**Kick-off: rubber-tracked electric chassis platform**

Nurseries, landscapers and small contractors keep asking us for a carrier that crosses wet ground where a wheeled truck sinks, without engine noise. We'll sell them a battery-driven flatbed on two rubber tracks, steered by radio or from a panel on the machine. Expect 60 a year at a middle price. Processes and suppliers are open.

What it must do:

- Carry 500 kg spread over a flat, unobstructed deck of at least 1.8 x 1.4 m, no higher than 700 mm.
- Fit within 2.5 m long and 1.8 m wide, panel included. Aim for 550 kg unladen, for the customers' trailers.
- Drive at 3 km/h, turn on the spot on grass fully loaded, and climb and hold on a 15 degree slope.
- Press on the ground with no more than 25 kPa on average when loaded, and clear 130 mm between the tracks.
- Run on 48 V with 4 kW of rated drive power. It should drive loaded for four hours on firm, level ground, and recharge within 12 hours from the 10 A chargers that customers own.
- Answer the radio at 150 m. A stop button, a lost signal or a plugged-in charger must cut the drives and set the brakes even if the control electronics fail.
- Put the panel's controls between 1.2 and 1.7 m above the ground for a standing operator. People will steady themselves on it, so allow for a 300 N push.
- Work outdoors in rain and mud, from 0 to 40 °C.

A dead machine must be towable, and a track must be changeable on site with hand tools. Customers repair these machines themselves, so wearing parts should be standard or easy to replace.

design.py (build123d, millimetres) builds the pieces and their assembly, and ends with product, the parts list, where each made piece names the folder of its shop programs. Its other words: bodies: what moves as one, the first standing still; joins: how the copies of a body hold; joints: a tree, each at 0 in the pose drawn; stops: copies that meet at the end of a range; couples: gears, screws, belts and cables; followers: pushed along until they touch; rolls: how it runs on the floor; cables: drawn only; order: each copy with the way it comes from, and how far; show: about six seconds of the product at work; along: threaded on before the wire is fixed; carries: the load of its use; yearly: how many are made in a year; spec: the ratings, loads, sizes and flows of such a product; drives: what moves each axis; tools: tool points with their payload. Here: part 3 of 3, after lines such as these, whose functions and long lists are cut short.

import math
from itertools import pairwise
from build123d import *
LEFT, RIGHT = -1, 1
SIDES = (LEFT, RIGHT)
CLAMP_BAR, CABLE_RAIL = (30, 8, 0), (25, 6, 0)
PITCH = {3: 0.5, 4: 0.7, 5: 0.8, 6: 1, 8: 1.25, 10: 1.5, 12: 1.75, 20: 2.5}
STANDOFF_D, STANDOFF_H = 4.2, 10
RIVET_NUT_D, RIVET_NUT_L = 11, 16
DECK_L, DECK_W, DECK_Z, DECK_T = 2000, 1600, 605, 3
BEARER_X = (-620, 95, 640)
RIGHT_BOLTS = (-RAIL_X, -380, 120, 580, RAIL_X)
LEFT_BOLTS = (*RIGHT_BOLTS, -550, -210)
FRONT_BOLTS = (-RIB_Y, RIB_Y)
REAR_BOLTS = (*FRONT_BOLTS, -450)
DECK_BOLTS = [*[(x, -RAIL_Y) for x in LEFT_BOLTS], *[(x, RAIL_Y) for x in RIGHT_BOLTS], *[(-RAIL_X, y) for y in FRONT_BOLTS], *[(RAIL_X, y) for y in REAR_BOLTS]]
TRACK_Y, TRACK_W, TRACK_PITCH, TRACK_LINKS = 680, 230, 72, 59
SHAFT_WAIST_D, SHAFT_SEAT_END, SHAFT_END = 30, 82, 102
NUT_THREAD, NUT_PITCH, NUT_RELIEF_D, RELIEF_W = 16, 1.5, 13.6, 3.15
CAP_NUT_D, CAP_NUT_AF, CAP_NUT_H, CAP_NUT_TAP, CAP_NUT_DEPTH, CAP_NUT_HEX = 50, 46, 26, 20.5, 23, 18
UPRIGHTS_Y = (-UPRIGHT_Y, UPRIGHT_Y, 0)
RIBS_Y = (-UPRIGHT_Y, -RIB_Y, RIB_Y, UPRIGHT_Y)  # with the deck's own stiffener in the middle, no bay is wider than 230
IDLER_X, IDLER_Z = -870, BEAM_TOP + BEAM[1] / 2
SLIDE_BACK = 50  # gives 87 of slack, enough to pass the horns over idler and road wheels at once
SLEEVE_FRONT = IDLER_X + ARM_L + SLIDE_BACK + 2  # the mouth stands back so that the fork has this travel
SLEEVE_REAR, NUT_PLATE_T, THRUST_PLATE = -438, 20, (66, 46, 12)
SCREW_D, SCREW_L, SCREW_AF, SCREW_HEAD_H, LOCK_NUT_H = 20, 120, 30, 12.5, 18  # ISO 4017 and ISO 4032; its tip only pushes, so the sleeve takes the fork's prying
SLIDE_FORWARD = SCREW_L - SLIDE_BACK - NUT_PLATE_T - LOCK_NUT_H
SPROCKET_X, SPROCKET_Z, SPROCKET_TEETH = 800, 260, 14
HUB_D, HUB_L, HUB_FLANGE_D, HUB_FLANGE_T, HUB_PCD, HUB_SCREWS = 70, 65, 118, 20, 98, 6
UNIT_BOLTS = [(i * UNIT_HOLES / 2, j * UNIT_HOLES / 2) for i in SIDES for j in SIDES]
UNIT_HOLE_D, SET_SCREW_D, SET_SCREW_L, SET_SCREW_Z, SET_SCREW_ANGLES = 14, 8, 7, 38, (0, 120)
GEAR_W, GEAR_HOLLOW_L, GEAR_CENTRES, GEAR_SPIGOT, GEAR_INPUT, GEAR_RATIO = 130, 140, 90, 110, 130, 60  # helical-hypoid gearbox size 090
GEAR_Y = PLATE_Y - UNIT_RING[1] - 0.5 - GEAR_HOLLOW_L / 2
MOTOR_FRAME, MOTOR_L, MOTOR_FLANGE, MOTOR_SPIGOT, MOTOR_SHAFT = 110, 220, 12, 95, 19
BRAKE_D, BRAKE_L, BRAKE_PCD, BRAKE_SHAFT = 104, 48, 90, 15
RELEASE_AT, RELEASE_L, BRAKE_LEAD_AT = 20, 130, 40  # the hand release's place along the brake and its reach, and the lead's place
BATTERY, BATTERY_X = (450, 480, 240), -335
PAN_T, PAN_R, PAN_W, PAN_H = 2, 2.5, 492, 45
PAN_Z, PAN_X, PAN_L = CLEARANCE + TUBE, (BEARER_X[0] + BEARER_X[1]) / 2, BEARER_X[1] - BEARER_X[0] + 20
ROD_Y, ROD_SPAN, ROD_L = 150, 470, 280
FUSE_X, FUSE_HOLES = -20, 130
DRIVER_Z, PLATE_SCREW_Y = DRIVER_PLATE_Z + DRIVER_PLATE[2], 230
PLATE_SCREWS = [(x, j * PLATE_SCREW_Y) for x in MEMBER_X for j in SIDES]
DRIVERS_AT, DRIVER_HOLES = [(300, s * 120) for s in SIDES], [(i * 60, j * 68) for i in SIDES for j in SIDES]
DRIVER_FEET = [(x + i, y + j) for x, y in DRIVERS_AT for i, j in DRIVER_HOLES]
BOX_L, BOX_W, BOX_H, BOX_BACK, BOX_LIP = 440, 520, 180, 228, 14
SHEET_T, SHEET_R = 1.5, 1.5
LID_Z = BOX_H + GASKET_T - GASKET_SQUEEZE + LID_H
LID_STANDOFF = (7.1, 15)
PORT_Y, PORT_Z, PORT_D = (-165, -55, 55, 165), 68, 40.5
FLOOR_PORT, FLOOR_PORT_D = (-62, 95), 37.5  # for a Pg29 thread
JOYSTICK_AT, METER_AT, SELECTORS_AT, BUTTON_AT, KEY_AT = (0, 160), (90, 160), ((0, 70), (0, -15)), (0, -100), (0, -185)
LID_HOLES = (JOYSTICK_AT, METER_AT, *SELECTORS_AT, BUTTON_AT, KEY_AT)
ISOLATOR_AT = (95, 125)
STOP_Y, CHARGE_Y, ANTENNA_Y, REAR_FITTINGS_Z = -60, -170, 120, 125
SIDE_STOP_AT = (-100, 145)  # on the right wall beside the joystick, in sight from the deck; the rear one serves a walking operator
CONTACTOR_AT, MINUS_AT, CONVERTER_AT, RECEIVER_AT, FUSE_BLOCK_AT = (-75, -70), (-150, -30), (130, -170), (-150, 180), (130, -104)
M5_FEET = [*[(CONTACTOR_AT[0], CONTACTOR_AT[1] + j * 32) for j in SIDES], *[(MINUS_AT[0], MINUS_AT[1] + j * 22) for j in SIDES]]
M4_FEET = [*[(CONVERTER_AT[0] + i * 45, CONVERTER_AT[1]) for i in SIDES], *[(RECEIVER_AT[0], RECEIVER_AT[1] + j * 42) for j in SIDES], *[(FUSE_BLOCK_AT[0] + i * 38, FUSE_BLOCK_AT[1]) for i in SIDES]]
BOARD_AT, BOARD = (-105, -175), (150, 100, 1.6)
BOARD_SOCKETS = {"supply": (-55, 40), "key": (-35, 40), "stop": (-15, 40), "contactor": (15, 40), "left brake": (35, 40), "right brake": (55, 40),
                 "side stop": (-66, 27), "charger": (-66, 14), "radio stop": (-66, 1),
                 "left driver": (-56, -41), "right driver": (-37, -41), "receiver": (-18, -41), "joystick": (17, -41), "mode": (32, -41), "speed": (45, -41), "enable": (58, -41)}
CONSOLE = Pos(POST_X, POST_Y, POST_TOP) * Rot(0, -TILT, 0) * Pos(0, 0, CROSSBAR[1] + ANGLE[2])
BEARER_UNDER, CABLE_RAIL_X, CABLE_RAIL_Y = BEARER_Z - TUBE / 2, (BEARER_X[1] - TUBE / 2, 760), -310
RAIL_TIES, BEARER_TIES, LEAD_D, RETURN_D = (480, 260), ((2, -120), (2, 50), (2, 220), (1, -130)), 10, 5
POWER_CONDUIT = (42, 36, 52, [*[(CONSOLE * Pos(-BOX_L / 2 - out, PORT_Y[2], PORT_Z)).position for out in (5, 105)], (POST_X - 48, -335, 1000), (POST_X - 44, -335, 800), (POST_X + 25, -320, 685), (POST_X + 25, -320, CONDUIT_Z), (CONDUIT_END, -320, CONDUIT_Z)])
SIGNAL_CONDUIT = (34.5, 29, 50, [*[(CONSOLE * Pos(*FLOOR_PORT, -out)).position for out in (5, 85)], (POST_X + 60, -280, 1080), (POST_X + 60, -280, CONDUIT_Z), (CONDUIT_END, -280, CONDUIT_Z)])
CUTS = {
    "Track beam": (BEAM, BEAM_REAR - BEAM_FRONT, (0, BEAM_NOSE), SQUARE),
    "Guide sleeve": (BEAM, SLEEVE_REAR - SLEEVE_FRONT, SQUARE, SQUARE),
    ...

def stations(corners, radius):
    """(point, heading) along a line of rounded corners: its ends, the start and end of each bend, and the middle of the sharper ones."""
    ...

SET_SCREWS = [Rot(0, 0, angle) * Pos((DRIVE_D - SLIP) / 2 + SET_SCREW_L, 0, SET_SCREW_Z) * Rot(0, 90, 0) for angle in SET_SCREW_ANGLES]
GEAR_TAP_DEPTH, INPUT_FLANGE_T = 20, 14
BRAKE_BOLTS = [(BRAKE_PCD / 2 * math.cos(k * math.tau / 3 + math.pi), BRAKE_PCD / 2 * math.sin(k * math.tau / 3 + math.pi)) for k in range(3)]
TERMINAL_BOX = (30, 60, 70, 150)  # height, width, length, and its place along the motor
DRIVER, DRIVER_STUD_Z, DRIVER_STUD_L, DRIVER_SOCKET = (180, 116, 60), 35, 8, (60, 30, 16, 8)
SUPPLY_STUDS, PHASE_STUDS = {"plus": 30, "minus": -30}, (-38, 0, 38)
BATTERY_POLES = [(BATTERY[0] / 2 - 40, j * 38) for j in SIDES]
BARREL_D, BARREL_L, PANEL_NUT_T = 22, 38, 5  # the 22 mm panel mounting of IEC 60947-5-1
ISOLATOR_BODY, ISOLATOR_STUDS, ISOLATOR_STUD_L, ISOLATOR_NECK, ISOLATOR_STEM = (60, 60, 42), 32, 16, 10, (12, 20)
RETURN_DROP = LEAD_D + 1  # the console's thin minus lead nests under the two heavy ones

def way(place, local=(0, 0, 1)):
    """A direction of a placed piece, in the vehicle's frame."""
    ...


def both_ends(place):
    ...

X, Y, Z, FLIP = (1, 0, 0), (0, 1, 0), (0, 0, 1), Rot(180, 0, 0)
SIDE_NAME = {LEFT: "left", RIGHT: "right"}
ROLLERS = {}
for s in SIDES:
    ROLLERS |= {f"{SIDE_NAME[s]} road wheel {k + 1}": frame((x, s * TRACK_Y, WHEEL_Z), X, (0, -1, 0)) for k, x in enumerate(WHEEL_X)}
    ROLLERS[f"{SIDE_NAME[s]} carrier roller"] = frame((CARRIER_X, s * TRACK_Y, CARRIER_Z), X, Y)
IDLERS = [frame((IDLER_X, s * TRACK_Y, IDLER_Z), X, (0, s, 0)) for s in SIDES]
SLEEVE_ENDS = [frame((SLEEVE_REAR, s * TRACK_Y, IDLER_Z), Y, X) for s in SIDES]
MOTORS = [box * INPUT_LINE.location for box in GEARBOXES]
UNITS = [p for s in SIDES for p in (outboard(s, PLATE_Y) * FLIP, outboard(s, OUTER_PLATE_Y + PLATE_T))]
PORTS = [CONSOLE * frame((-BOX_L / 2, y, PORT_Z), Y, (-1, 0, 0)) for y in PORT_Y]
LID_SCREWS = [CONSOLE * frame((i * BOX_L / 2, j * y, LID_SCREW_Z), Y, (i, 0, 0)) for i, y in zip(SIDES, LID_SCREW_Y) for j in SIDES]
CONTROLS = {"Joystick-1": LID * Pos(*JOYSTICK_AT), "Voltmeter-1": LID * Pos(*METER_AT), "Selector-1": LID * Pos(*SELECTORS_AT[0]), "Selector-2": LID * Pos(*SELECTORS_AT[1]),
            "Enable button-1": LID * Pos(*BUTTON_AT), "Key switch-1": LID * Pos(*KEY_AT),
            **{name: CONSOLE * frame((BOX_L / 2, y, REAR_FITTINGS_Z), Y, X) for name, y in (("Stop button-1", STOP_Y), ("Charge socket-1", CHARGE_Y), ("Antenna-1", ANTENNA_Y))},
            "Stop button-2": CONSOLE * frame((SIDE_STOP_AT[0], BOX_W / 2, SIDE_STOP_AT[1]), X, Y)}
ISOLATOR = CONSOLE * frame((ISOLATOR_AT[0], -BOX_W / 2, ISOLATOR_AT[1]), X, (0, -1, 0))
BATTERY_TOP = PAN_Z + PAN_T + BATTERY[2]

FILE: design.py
# ---------------------------------------------------------------- the product's data

def copies(piece, count, k=0):
    """The k-th set of that many copies."""
    return [f"{piece}-{k * count + n + 1}" for n in range(count)]


def one(piece, k):
    return f"{piece}-{k + 1}"


def made(material, finish, *names):
    return {name: {"folder": name.lower().replace(" ", "_"), "material": material, "finish": finish} for name in names}


def bought(what, finish, material, grams, *threads):
    return {"bought": what, "finish": finish, "material": material, "grams": grams, **({"threads": list(threads)} if threads else {})}


def thread(male, d, start, end, pitch=None):
    """Along z between two heights, or between two points."""
    start, end = (list(p) if isinstance(p, (tuple, Vector)) else [0, 0, p] for p in (start, end))
    return {"male": male, "d": d, "pitch": pitch or PITCH[d], "from": start, "to": end}


def put(names, heading=None, travel=60):
    return {"put": [names] if isinstance(names, str) else list(names), **({"from": list(heading), "travel": travel} if heading else {})}


def group(name, steps, heading, travel):
    return [{"group": name, "steps": steps}, put("@" + name, heading, travel)]


S235, BLACK, GREY, ZINC = "mild steel S235", "black paint", "#7c837e paint", "zinc steel"
GEARBOX = "helical-hypoid gearbox size 090, 60:1, 500 Nm, hollow output 35, with lip seals and breather"
TORQUE_ARM = "torque arm 200 for gearbox size 090, with rubber bush 25"
MOTOR = "brushless motor 48 V 2 kW 3000 rpm, 110 frame, with Hall sensors and winding thermistor"
BRAKE = "spring-applied motor brake 8 Nm, 12 V 20 W, with latching hand release"
BATTERY_SWITCH = "battery isolator switch 60 V 200 A with key, M8 studs"
BARREL = thread(True, BARREL_D, 0, -16, 1)
PIECES = {
    **made(S235, BLACK, *CUTS, "Nose cap", "Tail cap", "Member cap", "Rail cap", "Crossbar cap", "Member gusset", "Thrust plate", "Drive plate", "Bearing plate", "Torque pin", "Battery pan", "Deck plate", "Deck strip", "Fork arm", "Fork bridge", "Nut plate", "End washer"),
    **made("ductile iron", BLACK, "Road wheel", "Idler"),
    **made("cast iron", BLACK, "Roller housing"),
    **made("steel C45", "blackened steel", "Roller shaft", "Idler axle", "Drive shaft", "Sprocket hub"),
    **made("aluminium 5052-H32", BLACK, "Driver plate"),
    **made("free-cutting steel 11SMnPb30", BLACK, "Cap nut"),
    **made(S235, ZINC, "Inner spacer", "Outer spacer"),
    **made("wear steel 450 HB", BLACK, "Sprocket"),
    **made("steel DC01", GREY, "Console body", "Console left side", "Console right side", "Console rim", "Console lid", "Lid bracket", "Rear lid bracket"),
    **made("foam", "#7c837e foam", "Lid gasket"),
    **made("FR4", "green plastic", "Control board"),
    "Track": bought("rubber track 230 x 72 x 59, endless belt with steel cores and cords", "#2b2a28 rubber", "rubber", 55000),
    "Roller bearing inner": bought("ball bearing 6205-2RS", "steel", "steel", 40), "Roller bearing outer": bought("ball bearing 6205-2RS", "steel", "steel", 90),
    "Idler bearing inner": bought("ball bearing 6206-2RS", "steel", "steel", 60), "Idler bearing outer": bought("ball bearing 6206-2RS", "steel", "steel", 140),
    "Roller circlip": {**bought("circlip DIN 472 52x2", "blackened steel", "spring steel", 8), "flexible": True},
    "Idler circlip": {**bought("circlip DIN 472 62x2", "blackened steel", "spring steel", 11), "flexible": True},
    "Bearing unit": bought("flange bearing unit UCF207", BLACK, "cast iron", 1150),
    "Bearing unit ring": bought("flange bearing unit UCF207", "steel", "steel", 250, *[thread(False, SET_SCREW_D, (p * Pos(0, 0, -1)).position, (p * Pos(0, 0, -SET_SCREW_L)).position, 1) for p in SET_SCREWS]),
    "Set screw": bought("cup-point set screw M8x1 x 7 with locking patch", "blackened steel", "steel", 2, thread(True, SET_SCREW_D, 0, -SET_SCREW_L, 1)),
    "Gearbox": bought(GEARBOX, "#55585c paint", "aluminium", 8000, *[thread(False, 10, (x, j * GEAR_W / 2, z), (x, j * (GEAR_W / 2 - GEAR_TAP_DEPTH), z)) for j in SIDES for x, z in UNIT_BOLTS],
                      *[thread(False, 8, (-GEAR_INPUT, y, GEAR_CENTRES + z), (INPUT_FLANGE_T - GEAR_INPUT, y, GEAR_CENTRES + z)) for y, z in UNIT_BOLTS]),
    "Gearbox output": bought(GEARBOX, "steel", "steel", 4000), "Gearbox input": bought(GEARBOX, "steel", "steel", 2000),
    "Torque arm": bought(TORQUE_ARM, BLACK, "steel", 1000), "Arm bush": bought(TORQUE_ARM, "black rubber", "rubber", 150),
    "Motor": bought(MOTOR, BLACK, "aluminium", 6200, *[thread(False, 5, (x, y, MOTOR_L), (x, y, MOTOR_L - 14)) for x, y in BRAKE_BOLTS]), "Motor rotor": bought(MOTOR, "steel", "steel", 2800),
    "Brake": bought(BRAKE, BLACK, "steel", 1750), "Brake disc": bought(BRAKE, "steel", "steel", 200),
    "Gearbox key": bought("parallel key DIN 6885 A 10x8x100", "steel", "steel", 61), "Hub key": bought("parallel key DIN 6885 A 10x8x63", "steel", "steel", 38),
    "Motor key": bought("parallel key DIN 6885 A 6x6x32", "steel", "steel", 9), "Brake key": bought("parallel key DIN 6885 A 5x5x18", "steel", "steel", 3),
    "Battery": bought("LiFePO4 battery 48 V 100 Ah with protection board (BMS), thermistor, terminal covers and two carrying handles", "#23262b plastic", "ABS", 46000),
    "Fuse holder": bought("ANL fuse holder with cover and fuse 125 A 80 V", "black plastic", "PA6", 180),
    "Motor driver": bought("sealed brushless motor controller 48 V 100 A, IP66, with Hall and motor thermistor inputs, motor current limit set to 65 A", BLACK, "aluminium", 1300),
    "Contactor": bought("DC contactor 48 V 200 A, coil 12 V 8 W, with precharge resistor", "black plastic", "PA6", 450),
    "Minus post": bought("power terminal post M8, 200 A", "black plastic", "PA6", 60),
    "Converter": bought("DC-DC converter 48 V to 12 V 10 A", "aluminium", "aluminium", 300),
    "Receiver": bought("industrial radio receiver 433 MHz 5 V, range 200 m, with stop relay 8 A that opens on stop or lost signal", "black plastic", "ABS", 70),
    "Handset": bought("radio remote control handset 433 MHz with latching stop button", "#d9625a plastic", "ABS", 400),
    "Joystick": bought("two-axis panel joystick 5 V with boot", "black rubber", "PA6", 120, BARREL),
    "Voltmeter": bought("panel voltmeter 12 to 100 V", "black plastic", "PC", 30, BARREL),
    "Selector": bought("two-position selector switch 22 mm, two poles, 12 V 10 A", "black plastic", "PA6", 40, BARREL),
    "Enable button": bought("push button switch 22 mm with boot, 12 V 5 A", "#a9aba0 plastic", "PA6", 40, BARREL),
    "Key switch": bought("key switch 22 mm, 12 V 10 A", "chrome", "zinc", 70, BARREL),
    "Isolator": bought(BATTERY_SWITCH, "black plastic", "PA6", 180, thread(True, BARREL_D, ISOLATOR_NECK, 0, 1)), "Isolator knob": bought(BATTERY_SWITCH, "#3f7f9f plastic", "PA6", 15),
    "Isolator collar": bought("sealing collar nut M22x1", "#3f7f9f plastic", "PA6", 10, thread(False, BARREL_D, 0, 8, 1)),
    "Antenna": bought("puck antenna 433 MHz, M22 stud", "black plastic", "ABS", 60, BARREL),
    "Fuse block": bought("two-way blade fuse block 58 V with fuses 5 A and 15 A", "black plastic", "PA6", 50),
    "Shim": bought("shim ring DIN 988 30x42x0.5", "steel", "steel", 3),
    "Stop button": bought("emergency stop button 22 mm, latching, normally closed, 12 V 10 A", "red plastic", "PA6", 60, BARREL),
    "Charge socket": bought("touch-proof charging socket 58 V 20 A with cap, and a 10 A interlock contact that the plug opens", "black plastic", "PA6", 40, BARREL),
    "Panel nut": bought("panel nut M22x1", "nickel", "brass", 9, thread(False, BARREL_D, 0, PANEL_NUT_T, 1)),
    "Blanking plug": bought("rubber blanking grommet for a 40.5 hole", "black rubber", "rubber", 6),
    "Power fitting": bought("push-in conduit gland M40x1.5", "black plastic", "PA6", 35, thread(True, PORT_D - 0.5, 0, -12, 1.5)),
    "Power fitting nut": bought("gland lock nut M40x1.5", "black plastic", "PA6", 6, thread(False, PORT_D - 0.5, 0, PANEL_NUT_T, 1.5)),
    "Signal fitting": bought("push-in conduit gland Pg29", "black plastic", "PA6", 30, thread(True, FLOOR_PORT_D - 0.5, 0, -12, 1.588)),
    "Signal fitting nut": bought("gland lock nut Pg29", "black plastic", "PA6", 6, thread(False, FLOOR_PORT_D - 0.5, 0, PANEL_NUT_T, 1.588)),
    "Power conduit": bought("flexible conduit hose 42 x 36", "black rubber", "rubber", 330),
    "Signal conduit": bought("flexible conduit hose 34.5 x 29", "black rubber", "rubber", 210),
    **{name: {**bought("cable tie 4.8 x 430, cut off", "black plastic", "PA6", 2), "flexible": True} for name in ("Cable tie", "Conduit tie", "Rail tie", "Bearer tie")},
    "Rivet nut": bought("rivet nut M8, flush head", ZINC, "steel", 5, thread(False, 8, 0, -RIVET_NUT_L)),
    **{name: {"bought": what, "finish": "blackened steel"} for name, what in {"Deck screw": "ISO7380 M8x20", "Lid screw": "ISO7380 M5x20", "Housing screw": "ISO4762 M12x25", "Sprocket screw": "ISO10642 M10x35", "End bolt": "ISO4017 M12x30",
                                                                                 "Plate screw": "ISO7380 M8x20", "Tension screw": f"ISO4017 M{SCREW_D}x{SCREW_L}", "Lock nut": f"ISO4032 M{SCREW_D}"}.items()},

    **{name: {"bought": what} for name, what in {
        "Driver screw": "ISO4762 M5x10", "Gearbox screw": "ISO4762 M10x25", "Unit washer": "ISO7089 M12", "Unit screw": "ISO4762 M12x30",
        "Motor screw": "ISO4762 M8x25", "Brake screw": "ISO4762 M5x60", "Battery rod": f"ROD M8x{ROD_L}", "Rod nut": "ISO7040 M8", "Console screw": "ISO7380 M6x10", "Clinch nut M6": "CLINCH M6",
        "Clinch nut M5": "CLINCH M5", "Clinch nut M4": "CLINCH M4", "Foot screw M5": "ISO4762 M5x8", "Foot screw M4": "ISO4762 M4x8", "Standoff": f"STANDOFF M3x{STANDOFF_H}", "Board screw": "ISO7045 M3x6",
        "Rod jam nut": "ISO4032 M8", "Lid standoff": f"STANDOFF M5x{LID_STANDOFF[1]}"}.items()},
}
PIECES["Roller shaft"]["threads"] = [thread(True, NUT_THREAD, s * SHAFT_END, s * (SHAFT_SEAT_END + RELIEF_W), NUT_PITCH) for s in SIDES]
PIECES["Cap nut"]["threads"] = [thread(False, NUT_THREAD, 0, CAP_NUT_TAP, NUT_PITCH)]
PIECES["Nut plate"]["threads"] = [thread(False, SCREW_D, 0, NUT_PLATE_T)]

BEARERS = (*copies("Bearer", 2), "Rear bearer-1")

# The frame's welds are MAG fillets or butt welds; the console is TIG welded.
WELDS = [("Deck plate-1", "Deck strip-1"), ("Deck plate-1", "Deck stiffener-1"), ("Battery pan-1", "Battery rail-1"), ("Battery pan-1", "Battery rail-2"), ("Post stay-1", "Drive tie-1"), ("Post arm-1", "Rear deck rail-1"),
         ("Hanger-5", "Front cross member-1"), ("Hanger-5", "Battery rail-1"),
         *[(upright, other) for upright in copies("Front upright", len(UPRIGHTS_Y)) for other in ("Front cross member-1", "Bearer-1")],
         *[(upright, other) for upright in copies("Middle upright", len(UPRIGHTS_Y)) for other in ("Cross member-1", "Bearer-2")],
         *[("Post-1", other) for other in ("Post stay-1", "Post arm-1", "Left strut-1", "Right strut-1", "Crossbar-1")],
         *[("Crossbar-1", other) for other in ("Left strut-1", "Right strut-1", *copies("Crossbar cap", 2), *copies("Tray short angle", 2))],
         *[(a, b) for a in copies("Tray long angle", 2) for b in copies("Tray short angle", 2)],
         *[(rail, other) for rail in ("Left deck rail-1", "Right deck rail-1", *copies("Deck rib", len(RIBS_Y))) for other in ("Front deck rail-1", "Rear deck rail-1", *BEARERS)],
         *[(bearer, cap) for k, bearer in enumerate(BEARERS) for cap in copies("Rail cap", 2, k)], *[(one("Battery rail", k), cap) for k in range(2) for cap in copies("Rail cap", 2, 5 + k)],
         *[("Cable rail-1", bearer) for bearer in BEARERS[1:]], ("Console body-1", "Console rim-1"),
         *[(a, f"Console {side} side-1") for a in ("Console body-1", "Console rim-1") for side in SIDE_NAME.values()], ("Console lid-1", "Lid bracket-1"), ("Console lid-1", "Rear lid bracket-1")]
JOINS = [["Handset-1", "Deck strip-1", "rests"], ["Lid gasket-1", "Console rim-1", "glue"], *[[plug, "Console body-1", "snap"] for plug in copies("Blanking plug", 3)],
         ["Power conduit-1", "Power fitting-1", "press"], ["Signal conduit-1", "Signal fitting-1", "press"],  # pushed in past the glands' own claws
         *[[tie, other, "tie"] for tie, tube in (("Cable tie-1", "Post-1"), ("Conduit tie-1", "Cable rail-1")) for other in (tube, "Power conduit-1", "Signal conduit-1")],
         *[[tie, "Cable rail-1", "tie"] for tie in copies("Rail tie", len(RAIL_TIES))], *[[one("Bearer tie", k), BEARERS[n], "tie"] for k, (n, _) in enumerate(BEARER_TIES)]]
M5_NUTS = copies("Clinch nut M5", len(M5_FEET) + 2 + len(DRIVER_FEET))
FLOOR_NUTS, PAN_NUTS, DRIVER_NUTS = M5_NUTS[:len(M5_FEET)], M5_NUTS[len(M5_FEET):-len(DRIVER_FEET)], M5_NUTS[-len(DRIVER_FEET):]
JOINS += [[nut, "Console body-1", "press"] for nut in (*FLOOR_NUTS, *copies("Clinch nut M4", len(M4_FEET)), *copies("Clinch nut M6", 4), *copies("Standoff", 6), *copies("Lid standoff", 4))]
JOINS += [*[[nut, "Battery pan-1", "press"] for nut in PAN_NUTS], *[[nut, "Driver plate-1", "press"] for nut in DRIVER_NUTS]]
NUTTED_TUBES = [*[f"{rail} deck rail-1" for rail, bolts in (("Left", LEFT_BOLTS), ("Right", RIGHT_BOLTS), ("Front", FRONT_BOLTS), ("Rear", REAR_BOLTS)) for _ in bolts], *sorted(copies("Cross member", 2) * 2)]
JOINS += [[one("Rivet nut", k), tube, "crimp"] for k, tube in enumerate(NUTTED_TUBES)]
BODIES, JOINTS, COUPLES, FOLLOWERS, STOPS, DRIVES = {"frame": ["Track beam-1"]}, [], [], [], [], []
UP, DOWN, FORWARD, BACK = Z, (0, 0, -1), (-1, 0, 0), X
FRAME_STEPS, GEAR_STEPS = [], []

for k, s in enumerate(SIDES):
    side, out, inward = SIDE_NAME[s], (0, s, 0), (0, -s, 0)
    beam_copy, sleeve_copy, arms = one("Track beam", k), one("Guide sleeve", k), copies("Fork arm", 2, k)
    WELDS += [*[(beam_copy, other) for other in (one("Nose cap", k), one("Tail cap", k), *copies("Roller pad", 6, k), one("Carrier pad", k), sleeve_copy, *copies("Cross member", 2))],
              (sleeve_copy, one("Nut plate", k)), (sleeve_copy, "Front cross member-1"), *[(one("Cross member", k), cap) for cap in copies("Member cap", 2, k)],
              (one("Bearing plate", k), "Cross member-2"), *[(one("Drive plate", k), other) for other in ("Cross member-2", "Drive tie-1", "Rear bearer-1", one("Torque pin", k))],
              (one("Hanger", k), "Front cross member-1"), (one("Hanger", k), "Battery rail-1"), (one("Hanger", k + 2), "Cross member-1"), (one("Hanger", k + 2), "Battery rail-2"),
              *[(gusset_copy, other) for gusset_copy in copies("Member gusset", 2, k) for other in (beam_copy, "Cross member-2")],
              (one("Front brace", k), "Front cross member-1"), (one("Front brace", k), "Front deck rail-1"), *[(f"{side.title()} deck rail-1", cap) for cap in copies("Rail cap", 2, 3 + k)],
              *[(one("Fork bridge", k), other) for other in (*arms, one("Slide tube", k))], (one("Slide tube", k), one("Thrust plate", k))]
    JOINS += [*[[clip, one("Idler", k), "snap"] for clip in copies("Idler circlip", 2, k)], *[[outer, one("Idler", k), "press"] for outer in copies("Idler bearing outer", 2, k)]]
    BODIES |= {
        f"{side} sprocket": [*[one(p, k) for p in ("Sprocket", "Sprocket hub", "Drive shaft", "Gearbox key", "Hub key", "Gearbox output")], *copies("Sprocket screw", HUB_SCREWS, k),
                             *copies("Bearing unit ring", 2, k), *copies("Set screw", 4, k), *copies("End washer", 2, 2 + k), *copies("End bolt", 2, 2 + k)],
        f"{side} rotor": [one(p, k) for p in ("Motor rotor", "Gearbox input", "Motor key", "Brake disc", "Brake key")],
        f"{side} tension screw": [one("Tension screw", k)],
        f"{side} fork": [*[one(p, k) for p in ("Fork bridge", "Slide tube", "Thrust plate", "Idler axle", "Inner spacer")], *[c for p in ("Fork arm", "Outer spacer", "Shim", "Idler bearing inner", "End washer", "End bolt") for c in copies(p, 2, k)]],
        f"{side} idler": [one("Idler", k), *copies("Idler circlip", 2, k), *copies("Idler bearing outer", 2, k)]}
    feed = PITCH[SCREW_D] / 360
    JOINTS += [
        {"name": f"{side} sprocket", "type": "hinge", "on": "frame", "moves": f"{side} sprocket", "at": [SPROCKET_X, s * TRACK_Y, SPROCKET_Z], "axis": [0, -1, 0]},
        {"name": f"{side} rotor", "type": "hinge", "on": "frame", "moves": f"{side} rotor", "at": list(MOTORS[k].position), "axis": list(X)},
        {"name": f"{side} tension screw", "type": "screw", "pitch": PITCH[SCREW_D], "on": "frame", "moves": f"{side} tension screw", "at": list(SLEEVE_ENDS[k].position), "axis": list(FORWARD),
         "range": [-SLIDE_BACK / feed, SLIDE_FORWARD / feed], "holds_by": [one("Lock nut", k), one("Tension screw", k)]},
        {"name": f"{side} tension", "type": "slide", "on": "frame", "moves": f"{side} fork", "at": [SLEEVE_FRONT, s * TRACK_Y, IDLER_Z], "axis": list(FORWARD), "range": [-SLIDE_BACK, SLIDE_FORWARD]},
        {"name": f"{side} idler", "type": "hinge", "on": f"{side} fork", "moves": f"{side} idler", "at": list(IDLERS[k].position), "axis": [0, -1, 0]}]
    COUPLES += [{"follows": f"{side} rotor", "drive": f"{side} sprocket", "ratio": GEAR_RATIO, "between": [one("Gearbox input", k), one("Gearbox output", k)], "unit": True},
                {"follows": f"{side} idler", "drive": f"{side} sprocket", "between": [one("Idler", k), one("Sprocket", k)], "belt": one("Track", k)}]
    # The track's pull keeps the slide against the screw's tip, and keeps it in the sleeve.
    FOLLOWERS.append({"joint": f"{side} tension", "between": [one("Thrust plate", k), one("Tension screw", k)], "toward": -1})
    STOPS += [{"joint": f"{side} tension", "at": -SLIDE_BACK, "between": [one("Thrust plate", k), one("Nut plate", k)]},
              {"joint": f"{side} tension screw", "at": SLIDE_FORWARD / feed, "between": [one("Tension screw", k), one("Lock nut", k)]}]
    # 6.4 Nm rated at 3000 rpm, and 8.4 Nm peak by the drivers' current limit, through 60:1 at 92 %: 50 rpm, or 3 km/h. With 500 kg on the deck a turn on the spot takes 325 Nm at a friction of 0.7
    # and 405 Nm at 0.9, and rated torque climbs 20 degrees. The brake holds 480 Nm; released by hand, the gearbox runs backward and the carrier can be towed.
    DRIVES.append({"joint": f"{side} sprocket", "by": [one("Motor", k), one("Motor rotor", k)], "rated": 350, "peak": 460, "speed": 300, "brake": True})

    FRAME_STEPS += group(f"{side} beam", [put(beam_copy), put(copies("Roller pad", 6, k), DOWN), put(one("Nose cap", k), (-1, 0, 1)), put(one("Tail cap", k), BACK), put(one("Carrier pad", k), UP),
                                          put(sleeve_copy, UP), put(one("Nut plate", k), BACK)], out, 300)
    ends = list(zip((2 * k, 2 * k + 1), (out, inward)))
    idler_steps = [put(one("Idler", k)), *[put(one("Idler circlip", n), d) for n, d in ends], put([one("Idler bearing inner", 2 * k), one("Idler bearing outer", 2 * k)], out),
                   put(one("Inner spacer", k), inward, 100), put([one("Idler bearing inner", 2 * k + 1), one("Idler bearing outer", 2 * k + 1)], inward)]
    GEAR_STEPS += group(f"{side} fork", [
        put(one("Fork bridge", k)), put(one("Slide tube", k), BACK), put(one("Thrust plate", k), BACK), put(arms[0], out), put(arms[1], inward),
        *group(f"{side} idler", idler_steps, FORWARD, 200), put(copies("Outer spacer", 2, k), FORWARD, 200), put(copies("Shim", 2, k), FORWARD, 200), put(one("Idler axle", k), out, 160),
        *[put(one(p, n), d) for n, d in ends for p in ("End washer", "End bolt")]], FORWARD, 600)
    GEAR_STEPS += [
        *group(f"{side} tension screw", [put(one("Tension screw", k)), put(one("Lock nut", k), FORWARD, 100)], BACK, 100),
        *[step for n, d in zip((2 * k, 2 * k + 1), (inward, out))
          for step in (put([one("Bearing unit", n), one("Bearing unit ring", n)], d, 200), put(copies("Unit washer", 4, n), d, 200), put(copies("Unit screw", 4, n), d, 200))],
        put(one("Drive shaft", k), out, 500),  # both inserts swivel onto the shaft before their set screws are tightened
        *[put(one("Set screw", 2 * n + m), way(UNITS[n] * seat), 150) for n in (2 * k, 2 * k + 1) for m, seat in enumerate(SET_SCREWS)],
        {"group": f"{side} gearbox", "steps": [put([one(p, k) for p in ("Gearbox", "Gearbox output", "Gearbox input")]), put([one("Torque arm", k), one("Arm bush", k)], out), put(copies("Gearbox screw", 4, k), out)]},
        {"put": [f"@{side} gearbox"], "path": [[0, -s * 175, 0], [0, 0, -400]]},
        put(one("Gearbox key", k), inward, 120), *[put(one(p, n), inward, 250) for n in (4 + 2 * k, 8 + k) for p in ("End washer", "End bolt")],
        put(one("Hub key", k), out, 100),
        *group(f"{side} sprocket", [put(one("Sprocket hub", k)), put(one("Sprocket", k), out), put(copies("Sprocket screw", HUB_SCREWS, k), out)], out, 200),
        put(one("End washer", 5 + 2 * k), out), put(one("End bolt", 5 + 2 * k), out),
        {"group": f"{side} motor", "steps": [put([one("Motor", k), one("Motor rotor", k)]), put([one("Motor key", k), one("Brake key", k)], UP, 80),
                                             put([one("Brake", k), one("Brake disc", k)], FORWARD), put(copies("Brake screw", 3, k), FORWARD, 80)]},
        {"put": [f"@{side} motor"], "path": [[-110, 0, 0], [0, s * 20, 0], [0, 0, 350]]}, put(copies("Motor screw", 4, k), FORWARD, 290)]

ROLLER_STEPS = []
for k, (name, place) in enumerate(ROLLERS.items()):
    side, n = name.split()[0], 2 * k // len(ROLLERS)
    BODIES[name] = [one("Roller shaft", k), *[c for p in ("Road wheel", "Cap nut", "Roller bearing inner") for c in copies(p, 2, k)]]
    JOINTS.append({"name": name, "type": "hinge", "on": "frame", "moves": name, "at": list(place.position), "axis": [0, -1, 0]})
    COUPLES.append({"follows": name, "drive": f"{side} sprocket", "between": [one("Road wheel", 2 * k), one("Sprocket", n)], "belt": one("Track", n)})
    ends = [(2 * k + e, way(end)) for e, end in enumerate(both_ends(place))]
    for e, _ in ends:
        JOINS += [[one("Roller circlip", e), one("Roller housing", k), "snap"], [one("Roller bearing outer", e), one("Roller housing", k), "press"], [one("Roller bearing inner", e), one("Roller shaft", k), "press"]]
    steps = [put(one("Roller housing", k)), *[put(one("Roller circlip", e), d) for e, d in ends], put(one("Roller shaft", k), way(place), 150),
             *[put([one(p, e) for p in parts], d, 90) for parts in (("Roller bearing inner", "Roller bearing outer"), ("Road wheel",), ("Cap nut",)) for e, d in ends]]
    ROLLER_STEPS += [*group(name, steps, way(place, (0, -1, 0)), 110), put(copies("Housing screw", 2, k), way(place, (0, -1, 0)), 130)]

NORMAL, UNDER = way(CONSOLE), way(CONSOLE, DOWN)
CONTROL_STEPS = [[put(name, way(place), 60), put(one("Panel nut", k), way(place, DOWN), 45)] for k, (name, place) in enumerate(CONTROLS.items())]
# Each weldment is painted once it is whole, before anything is screwed to it; the painting has no step here
ORDER = [
    *FRAME_STEPS, put("Front cross member-1", UP, 100), put("Cross member-1", UP, 100),
    *group("drive carrier", [put("Cross member-2"), *[put(one(p, k), (0, s, 0), 260) for p in ("Drive plate", "Bearing plate") for k, s in enumerate(SIDES)],
                             *[put(one("Torque pin", k), (0, -s, 0)) for k, s in enumerate(SIDES)], put("Drive tie-1", BACK)], UP, 200),
    put(copies("Member gusset", 4), UP),
    *[put([one("Member cap", k), one("Member cap", k + 2)], (0, s, 0)) for k, s in enumerate(SIDES)],
    put(copies("Hanger", 5), DOWN, 120),
    *group("battery tray", [put("Battery pan-1"), put(copies("Battery rail", 2), DOWN), *[put([one("Rail cap", 10 + k), one("Rail cap", 12 + k)], (0, s, 0)) for k, s in enumerate(SIDES)]], DOWN, 120),
    put([*copies("Front upright", len(UPRIGHTS_Y)), *copies("Middle upright", len(UPRIGHTS_Y))], UP, 100), put(BEARERS, UP, 100), put("Cable rail-1", DOWN),
    put(["Left deck rail-1", "Right deck rail-1", *copies("Deck rib", len(RIBS_Y))], UP, 100), put(["Front deck rail-1", "Rear deck rail-1"], UP, 100),
    *[put([one("Rail cap", k + 2 * n) for n in range(3)], (0, s, 0)) for k, s in enumerate(SIDES)], *[put([one("Rail cap", 6 + k), one("Rail cap", 8 + k)], (s, 0, 0)) for k, s in enumerate(SIDES)],
    put(copies("Front brace", 2), (-1, 0, -1), 200), put(["Post stay-1", "Post arm-1"], BACK, 200),
    *group("post", [put("Post-1"), put("Crossbar-1", NORMAL), *[put(one("Crossbar cap", k), (0, s, 0)) for k, s in enumerate(SIDES)], put("Left strut-1", (0, -1, -1)), put("Right strut-1", (0, 1, -1)),
                    put(copies("Tray short angle", 2), NORMAL), put(copies("Tray long angle", 2), NORMAL)], BACK, 300),
    put(copies("Rivet nut", len(NUTTED_TUBES)), UP), put(PAN_NUTS, DOWN),
    *ROLLER_STEPS, *GEAR_STEPS,
    # With the frame on blocks and the idler drawn fully back, each endless track is hooked on its sprocket and passed sideways over the wheels.
    *[{"put": [track], "in_place": "wound"} for track in copies("Track", 2)],
    {"group": "drivers", "steps": [put("Driver plate-1"), put(DRIVER_NUTS, DOWN), put(copies("Motor driver", 2), UP), put(copies("Driver screw", len(DRIVER_FEET)), UP)]},
    {"put": ["@drivers"], "path": [[0, 0, 10], [1000, 0, 0]]}, put(copies("Plate screw", len(PLATE_SCREWS)), UP),
    put("Fuse holder-1", UP, 450), put(copies("Foot screw M5", len(M5_FEET) + 2)[-2:], UP, 450),
    *[step for k in range(4) for step in group(f"battery rod {k + 1}", [put(one("Battery rod", k)), put(one("Rod jam nut", k), DOWN, 40)], UP, 450)], put(copies("Rod nut", 4), DOWN),
    put("Battery-1", UP, 450), put(copies("Clamp bar", 2), UP, 200), put(copies("Rod nut", 4, 1), UP, 200),
    *group("console", [
        put("Console body-1"), put("Console left side-1", (0, -1, 0)), put("Console right side-1", Y), put(copies("Clinch nut M6", 4), NORMAL, 250),
        put([*FLOOR_NUTS, *copies("Clinch nut M4", len(M4_FEET)), *copies("Standoff", 6)], UNDER), *[put(copies("Lid standoff", 2, k), way(LID_SCREWS[2 * k])) for k in range(2)],
        put("Console rim-1", NORMAL, 100), put("Lid gasket-1", NORMAL, 100),
        put(["Contactor-1", "Minus post-1", "Converter-1", "Receiver-1", "Fuse block-1", "Control board-1"], NORMAL, 250),
        put([*copies("Foot screw M5", len(M5_FEET)), *copies("Foot screw M4", len(M4_FEET)), *copies("Board screw", 6)], NORMAL, 250),
        {"put": ["Isolator-1"], "path": [[0, 60, 0], [250 * v for v in NORMAL]]}, put("Isolator collar-1", way(ISOLATOR)), put("Isolator knob-1", way(ISOLATOR)),
        *[step for pair in CONTROL_STEPS[len(LID_HOLES):] for step in pair], put([*copies("Blanking plug", 3), "Power fitting-1"], way(PORTS[0])), put("Power fitting nut-1", way(PORTS[0], DOWN), 20),
        put("Signal fitting-1", UNDER), put("Signal fitting nut-1", NORMAL, 250)], NORMAL, 100),
    put(copies("Console screw", 4), UNDER), {"put": ["Power conduit-1"], "in_place": "threaded"}, {"put": ["Signal conduit-1"], "in_place": "threaded"},
    *[{"put": [tie], "in_place": "tied"} for tie in ("Cable tie-1", "Conduit tie-1", *copies("Rail tie", len(RAIL_TIES)), *copies("Bearer tie", len(BEARER_TIES)))],
    *group("lid", [put("Console lid-1"), put(["Lid bracket-1", "Rear lid bracket-1"], UNDER), *[step for pair in CONTROL_STEPS[:len(LID_HOLES)] for step in pair]], NORMAL, 120),
    *[put(copies("Lid screw", 2, k), way(LID_SCREWS[2 * k])) for k in range(2)],
    *group("deck", [put("Deck plate-1"), put("Deck strip-1", Y), put("Deck stiffener-1", DOWN)], UP, 150), put(copies("Deck screw", len(DECK_BOLTS)), UP), put("Handset-1", UP)]


def inside(*points):
    """Points of the console, in the vehicle's frame."""
    return [(CONSOLE * Pos(*p)).position for p in points]


def cable(name, d, finish, line):
    return {"name": name, "d": d, "finish": finish + " rubber", "through": [["frame", [round(v, 2) for v in p], [round(v, 4) for v in heading]] for p, heading in line]}


def wire(name, d, finish, corners):
    return cable(name, d, finish, stations(corners, 3.3 * d))


def hop(name, d, a, b, level, finish="grey"):
    """A lead that leaves one upright socket, crosses the console at a level and ends on another."""
    return wire(name, d, finish, inside(a, (*a[:2], level), (*b[:2], level), b))


def to_lid(name, d, a, at, level):
    """A lead to a control, with a loop of slack by which the lid is lifted to reach its plug."""
    b, turn = under_lid(at), math.copysign(45, a[1] - at[1])
    return wire(name, d, "grey", inside(a, (*a[:2], level), (160, at[1] + turn, level), (160, at[1], level), (*at, level), b))


def drawn_in(name, d, finish, conduit, seat, head, lead_in, run_out, tail):
    """A cable from its terminal in the console (head), along its seat in a conduit, to its terminal under the deck (tail)."""
    line, side = [], Vector(Y)
    for p, heading in stations(conduit[3], conduit[2]):
        side = (side - heading * side.dot(heading)).normalized()
        line.append((p + side * seat[0] + heading.cross(side) * seat[1], heading))
    (first, entry), (last, exit_way) = line[0], line[-1]
    before = stations([*inside(*head), first - entry * lead_in, first], 3.3 * d)
    after = stations([last, last + exit_way * run_out, *tail], 3.3 * d)
    return cable(name, d, finish, [*before[:-1], *line, *after[1:]])


def socket(name):
    return BOARD_AT[0] + BOARD_SOCKETS[name][0], BOARD_AT[1] + BOARD_SOCKETS[name][1], STANDOFF_H + BOARD[2]


def under_lid(at):
    return *at, LID_Z - BARREL_L


def stud(k, end, y, out=DRIVER_STUD_L):
    """On a driver's front (-1) or rear (1) face."""
    return DRIVERS_AT[k][0] + end * (DRIVER[0] / 2 + out), DRIVERS_AT[k][1] + y, DRIVER_Z + DRIVER_STUD_Z


def driver_socket(k, j):
    return DRIVERS_AT[k][0] + DRIVER_SOCKET[0], DRIVERS_AT[k][1] + j * DRIVER_SOCKET[1], DRIVER_Z + DRIVER[2] + DRIVER_SOCKET[3]


def link(pole, lean, level):
    """From the left driver's supply stud up and over to the right one's."""
    (x, left, z), (_, right, _) = (stud(k, -1, SUPPLY_STUDS[pole], 5) for k in range(2))
    return [(x, left, z + 10), (x - lean, left, level), (x - lean, right, level), (x, right, z + 10)]


ISOLATOR_IN, ISOLATOR_OUT = ((ISOLATOR_AT[0] + i * ISOLATOR_STUDS / 2, SHEET_T + ISOLATOR_BODY[2] + ISOLATOR_STUD_L - BOX_W / 2, ISOLATOR_AT[1]) for i in SIDES)
FUSED_CONVERTER, FUSED_CHARGER = ([(FUSE_BLOCK_AT[0] + i * 18, FUSE_BLOCK_AT[1] + j * 8, SHEET_T + 31) for i in SIDES] for j in SIDES)
LEAD_Z, HALF_LEAD = BEARER_UNDER - CABLE_RAIL[1] - LEAD_D / 2, LEAD_D / 2
CONVERTER_IN, CONVERTER_OUT = ((CONVERTER_AT[0] - 20, CONVERTER_AT[1] + j * 18, SHEET_T + 37) for j in SIDES)
CONTACTOR_OUT, CONTACTOR_IN = ((CONTACTOR_AT[0] + i * 15, CONTACTOR_AT[1] - 8) for i in SIDES)
MINUS_TOP, ANTENNA_SOCKET, REAR_TERMINALS = (*MINUS_AT, SHEET_T + 52), (RECEIVER_AT[0], RECEIVER_AT[1] + 22, SHEET_T + 29), BOX_L / 2 - BARREL_L
POLE_X, POLE_Z, FUSE_Z = BATTERY_X + BATTERY_POLES[0][0] + 4, BATTERY_TOP + 15, PAN_Z + PAN_T + 43
PLUS_STUD, MINUS_STUD = (stud(0, -1, y) for y in SUPPLY_STUDS.values())
MOTOR_BOX_X, MOTOR_BOX_Y, MOTOR_BOX_Z = SPROCKET_X - GEAR_INPUT - TERMINAL_BOX[3], GEAR_Y - TERMINAL_BOX[1] / 2, SPROCKET_Z + GEAR_CENTRES + (MOTOR_FRAME + TERMINAL_BOX[0]) / 2
BRAKE_X, BRAKE_Z, BESIDE_MOTOR = SPROCKET_X - GEAR_INPUT - MOTOR_L - BRAKE_LEAD_AT, SPROCKET_Z + GEAR_CENTRES, 270
RETURN_Z = BEARER_UNDER - CABLE_RAIL[1] - RETURN_DROP


def along_rail(y, z, to):
    """A lead's way forward under the cable rail."""
    return [(560, CABLE_RAIL_Y + y, z), (to, CABLE_RAIL_Y + y, z)]


def along_bearer(side, shift, to):
    """A signal cable's way from its conduit to the right side, under the rear bearer."""
    x, z = BEARER_X[2] + shift, BEARER_UNDER - 3
    return [(x, -220, z), (x, to, z)] if side == RIGHT else []


CABLES = [
    wire("battery plus to fuse", LEAD_D, "red", [(POLE_X, 38, POLE_Z), (FUSE_X - 50, 38, POLE_Z), (FUSE_X - 50, 38, FUSE_Z), (FUSE_X - 4, 38, FUSE_Z)]),
    drawn_in("fuse to isolator", LEAD_D, "red", POWER_CONDUIT, (-6, -6), [ISOLATOR_IN, (ISOLATOR_IN[0], -120, ISOLATOR_AT[1]), (-60, 49, 115)], 70, 50,
             [*along_rail(-HALF_LEAD, LEAD_Z, BEARER_X[1]), (BEARER_X[1], -255, LEAD_Z), *[(BEARER_X[1], y, BEARER_UNDER - HALF_LEAD) for y in (-200, -70)],
              (FUSE_X + 55, -38, 420), (FUSE_X + 55, -38, FUSE_Z), (FUSE_X + 4, -38, FUSE_Z)]),
    wire("isolator to contactor", LEAD_D, "red", inside(ISOLATOR_OUT, (ISOLATOR_OUT[0], -140, ISOLATOR_AT[1]), (0, CONTACTOR_IN[1], 73), (CONTACTOR_IN[0] + 4, CONTACTOR_IN[1], 73))),
    drawn_in("contactor to left driver", LEAD_D, "red", POWER_CONDUIT, (6, -6), [(CONTACTOR_OUT[0], CONTACTOR_OUT[1] + 4, 73), (CONTACTOR_OUT[0], -20, 73)], 90, 50,
             [*along_rail(HALF_LEAD, LEAD_Z, 150), (150, *PLUS_STUD[1:]), PLUS_STUD]),
    wire("battery minus to left driver", LEAD_D, "black", [(POLE_X, -38, POLE_Z), (-70, -38, POLE_Z), (40, *MINUS_STUD[1:]), MINUS_STUD]),
    wire("drivers' plus link", 8, "red", link("plus", 0, 385)), wire("drivers' minus link", 8, "black", link("minus", 25, 405)),
    drawn_in("minus post to left driver", RETURN_D, "black", POWER_CONDUIT, (0, 8), [(MINUS_AT[0], MINUS_AT[1] + 4, 46)], 75, 50,
             [*along_rail(0, RETURN_Z, MINUS_STUD[0] + 3), *[(MINUS_STUD[0] + 3, MINUS_STUD[1] - y, MINUS_STUD[2]) for y in (90, 10)]]),
    *[wire(name, 4, "red", inside((x + shift, y - 6, z - 4), (x + shift, y - 6, level), (*end[:2], level - 15), end))
      for x, y, z in [ISOLATOR_OUT] for name, shift, level, end in (("isolator to converter fuse", 2, 85, FUSED_CONVERTER[0]), ("isolator to charger fuse", -2, 100, FUSED_CHARGER[0]))],
    hop("converter plus", 3, FUSED_CONVERTER[1], CONVERTER_IN, 55, "red"), hop("converter minus", 3, MINUS_TOP, CONVERTER_IN, 84, "black"),
    wire("12 V to control board, two cores", 6, "grey", inside(CONVERTER_OUT, (*CONVERTER_OUT[:2], 80), (-125, -155, 80), (*socket("supply")[:2], 80), socket("supply"))),
    to_lid("voltmeter, two cores", 4, CONVERTER_IN, METER_AT, 116),
    hop("contactor coil, two cores", 4, socket("contactor"), (CONTACTOR_AT[0], CONTACTOR_AT[1] + 15, SHEET_T + 67), 118),
    hop("receiver", 4, socket("receiver"), (RECEIVER_AT[0], RECEIVER_AT[1] - 18, SHEET_T + 29), 90),
    hop("receiver's stop relay, two cores", 5, socket("radio stop"), (RECEIVER_AT[0] - 14, RECEIVER_AT[1], SHEET_T + 29), 116),
    wire("antenna", 3, "black", inside(ANTENNA_SOCKET, (*ANTENNA_SOCKET[:2], 112), (120, ANTENNA_Y, REAR_FITTINGS_Z), (REAR_TERMINALS, ANTENNA_Y, REAR_FITTINGS_Z))),
    to_lid("key switch, two cores", 5, socket("key"), KEY_AT, 144), to_lid("joystick", 4, socket("joystick"), JOYSTICK_AT, 112),
    to_lid("mode selector, two cores", 4, socket("mode"), (SELECTORS_AT[0][0], SELECTORS_AT[0][1] - 4), 148), to_lid("speed selector, two cores", 4, socket("speed"), SELECTORS_AT[1], 140),
    to_lid("enable button, two cores", 4, socket("enable"), BUTTON_AT, 112),
    wire("rear stop button, two cores", 5, "grey", inside(socket("stop"), (*socket("stop")[:2], 68), (120, STOP_Y, REAR_FITTINGS_Z), (REAR_TERMINALS, STOP_Y, REAR_FITTINGS_Z))),
    wire("side stop button, two cores", 5, "grey", inside(socket("side stop"), (*socket("side stop")[:2], 110), (SIDE_STOP_AT[0], 150, SIDE_STOP_AT[1]), (SIDE_STOP_AT[0], BOX_W / 2 - BARREL_L, SIDE_STOP_AT[1]))),
    wire("charger plus", 4, "red", inside(FUSED_CHARGER[1], (*FUSED_CHARGER[1][:2], 70), (150, CHARGE_Y - 4, REAR_FITTINGS_Z), (REAR_TERMINALS, CHARGE_Y - 4, REAR_FITTINGS_Z))),
    wire("charger minus", 4, "black", inside(MINUS_TOP, (*MINUS_AT, 80), (140, CHARGE_Y + 4, REAR_FITTINGS_Z), (REAR_TERMINALS, CHARGE_Y + 4, REAR_FITTINGS_Z))),
    wire("charger interlock, two cores", 5, "grey", inside(socket("charger"), (*socket("charger")[:2], 75), (140, CHARGE_Y, 150), (160, CHARGE_Y, REAR_FITTINGS_Z + 5), (REAR_TERMINALS, CHARGE_Y, REAR_FITTINGS_Z + 5)))]
for k, s in enumerate(SIDES):
    side, hall, signals = SIDE_NAME[s], driver_socket(k, s), driver_socket(k, -s)
    coil, commands = socket(f"{side} brake"), socket(f"{side} driver")
    for n, (phase, y) in enumerate(zip("UVW", PHASE_STUDS)):
        start, x = stud(k, 1, s * y), MOTOR_BOX_X + 24 - 16 * n
        CABLES.append(wire(f"{side} motor phase {phase}", 8, "black", [start, (x, *start[1:]), (x, s * BESIDE_MOTOR, MOTOR_BOX_Z), (x, s * MOTOR_BOX_Y, MOTOR_BOX_Z)]))
    CABLES += [
        wire(f"{side} Hall sensors and thermistor", 6, "grey", [hall, (*hall[:2], MOTOR_BOX_Z), *[(MOTOR_BOX_X - 24, s * y, MOTOR_BOX_Z) for y in (BESIDE_MOTOR, MOTOR_BOX_Y)]]),
        drawn_in(f"{side} driver signals", 6, "grey", SIGNAL_CONDUIT, (s * 4, 4), [commands, (*commands[:2], 100 + s * 5)], 140 + s * 5, 66,
                 [*along_bearer(s, -6, signals[1]), (*signals[:2], 460), signals]),
        drawn_in(f"{side} brake, two cores", 6, "grey", SIGNAL_CONDUIT, (s * 4, -4), [coil, (*coil[:2], 120 + s * 5)], 95 + s * 5, 54 if s == RIGHT else 140,
                 [*along_bearer(s, 6, BESIDE_MOTOR), (BRAKE_X, s * BESIDE_MOTOR, 450), *[(BRAKE_X, s * y, BRAKE_Z) for y in (BESIDE_MOTOR, GEAR_Y - BRAKE_D / 2)]])]

product = {
    "name": "Rubber-tracked electric flatbed carrier",
    "yearly": 60,
    "pieces": PIECES,
    "bodies": BODIES,
    "joins": [*[[a, b, "weld"] for a, b in WELDS], *JOINS],
    "joints": JOINTS,
    "stops": STOPS,
    "couples": COUPLES,
    "followers": FOLLOWERS,
    "rolls": {"along": list(FORWARD), "wheels": [["left road wheel 1", "Road wheel-1"]], "driven_by": "left road wheel 1"},
    "drives": DRIVES,
    "tools": [{"on": "Deck plate-1", "at": [0, 0, DECK_Z], "payload_kg": 500}],
    "carries": [{"on": ["Deck plate-1", "Deck strip-1"], "newtons": 4900}],
    # 48 V: battery (100 Ah, 100 A, 160 A peak), 125 A fuse, isolator and 200 A contactor in the console, then the drivers under the deck, and from them straight back to the battery.
    #   The leads are 25 mm2 for 90 C (133 A as a pair in the power conduit), the links between the drivers 16 mm2. The frame carries no current.
    #   Each driver feeds its motor (49 A rated) by three 16 mm2 leads in free air. It limits the motor's current to 65 A, which keeps the gearbox within its 500 Nm, and cuts it back as the winding's thermistor warms.
    #   At rated load the drivers lose 190 W, which their fins and plate give off about 36 K above the air; 20 W stay in the console.
    #   Behind the isolator a 5 A fuse feeds converter and voltmeter, and a 15 A fuse the 20 A socket for a 10 A charger; both return by the minus post and 6 mm2.
    #   Leads end in ring terminals on studs and in keyed plugs elsewhere; they are drawn bare
    # 12 V, 10 A: converter to control board (7.5 A fuse), then through the stop chain to the contactor coil (0.7 A) and both brake coils (1.7 A each, in the signal conduit).
    #   The chain is hard wired: receiver's stop relay (in joystick driving too), charging socket's interlock, side stop button, key switch, rear stop button.
    #   Any of them opens the contactor and sets the brakes, whatever the controller does; the board switches each coil on its low side as well.
    # 5 V, 0.1 A: from the board's controller to receiver and joystick; both selectors and the enable button are its inputs.
    #   It gives each driver throttle, reverse and enable through the signal conduit. Each driver feeds and reads its motor's Hall sensors and thermistor.
    #   The receiver's antenna stands outside the steel console, on its rear wall.
    "cables": CABLES,
    "order": ORDER,
    "show": [{"move": {"left sprocket": 360, "right sprocket": 360}, "seconds": 2.5}, {"move": {"right sprocket": 540}, "seconds": 1},
             {"move": {"left sprocket": 0, "right sprocket": 180}, "seconds": 2.5}],
    "spec": {"grams": 550000,
             "volts": 48, "watts": 4000, "loads": [{"joint": drive["joint"], "newton_metres": drive["peak"]} for drive in DRIVES]},
}
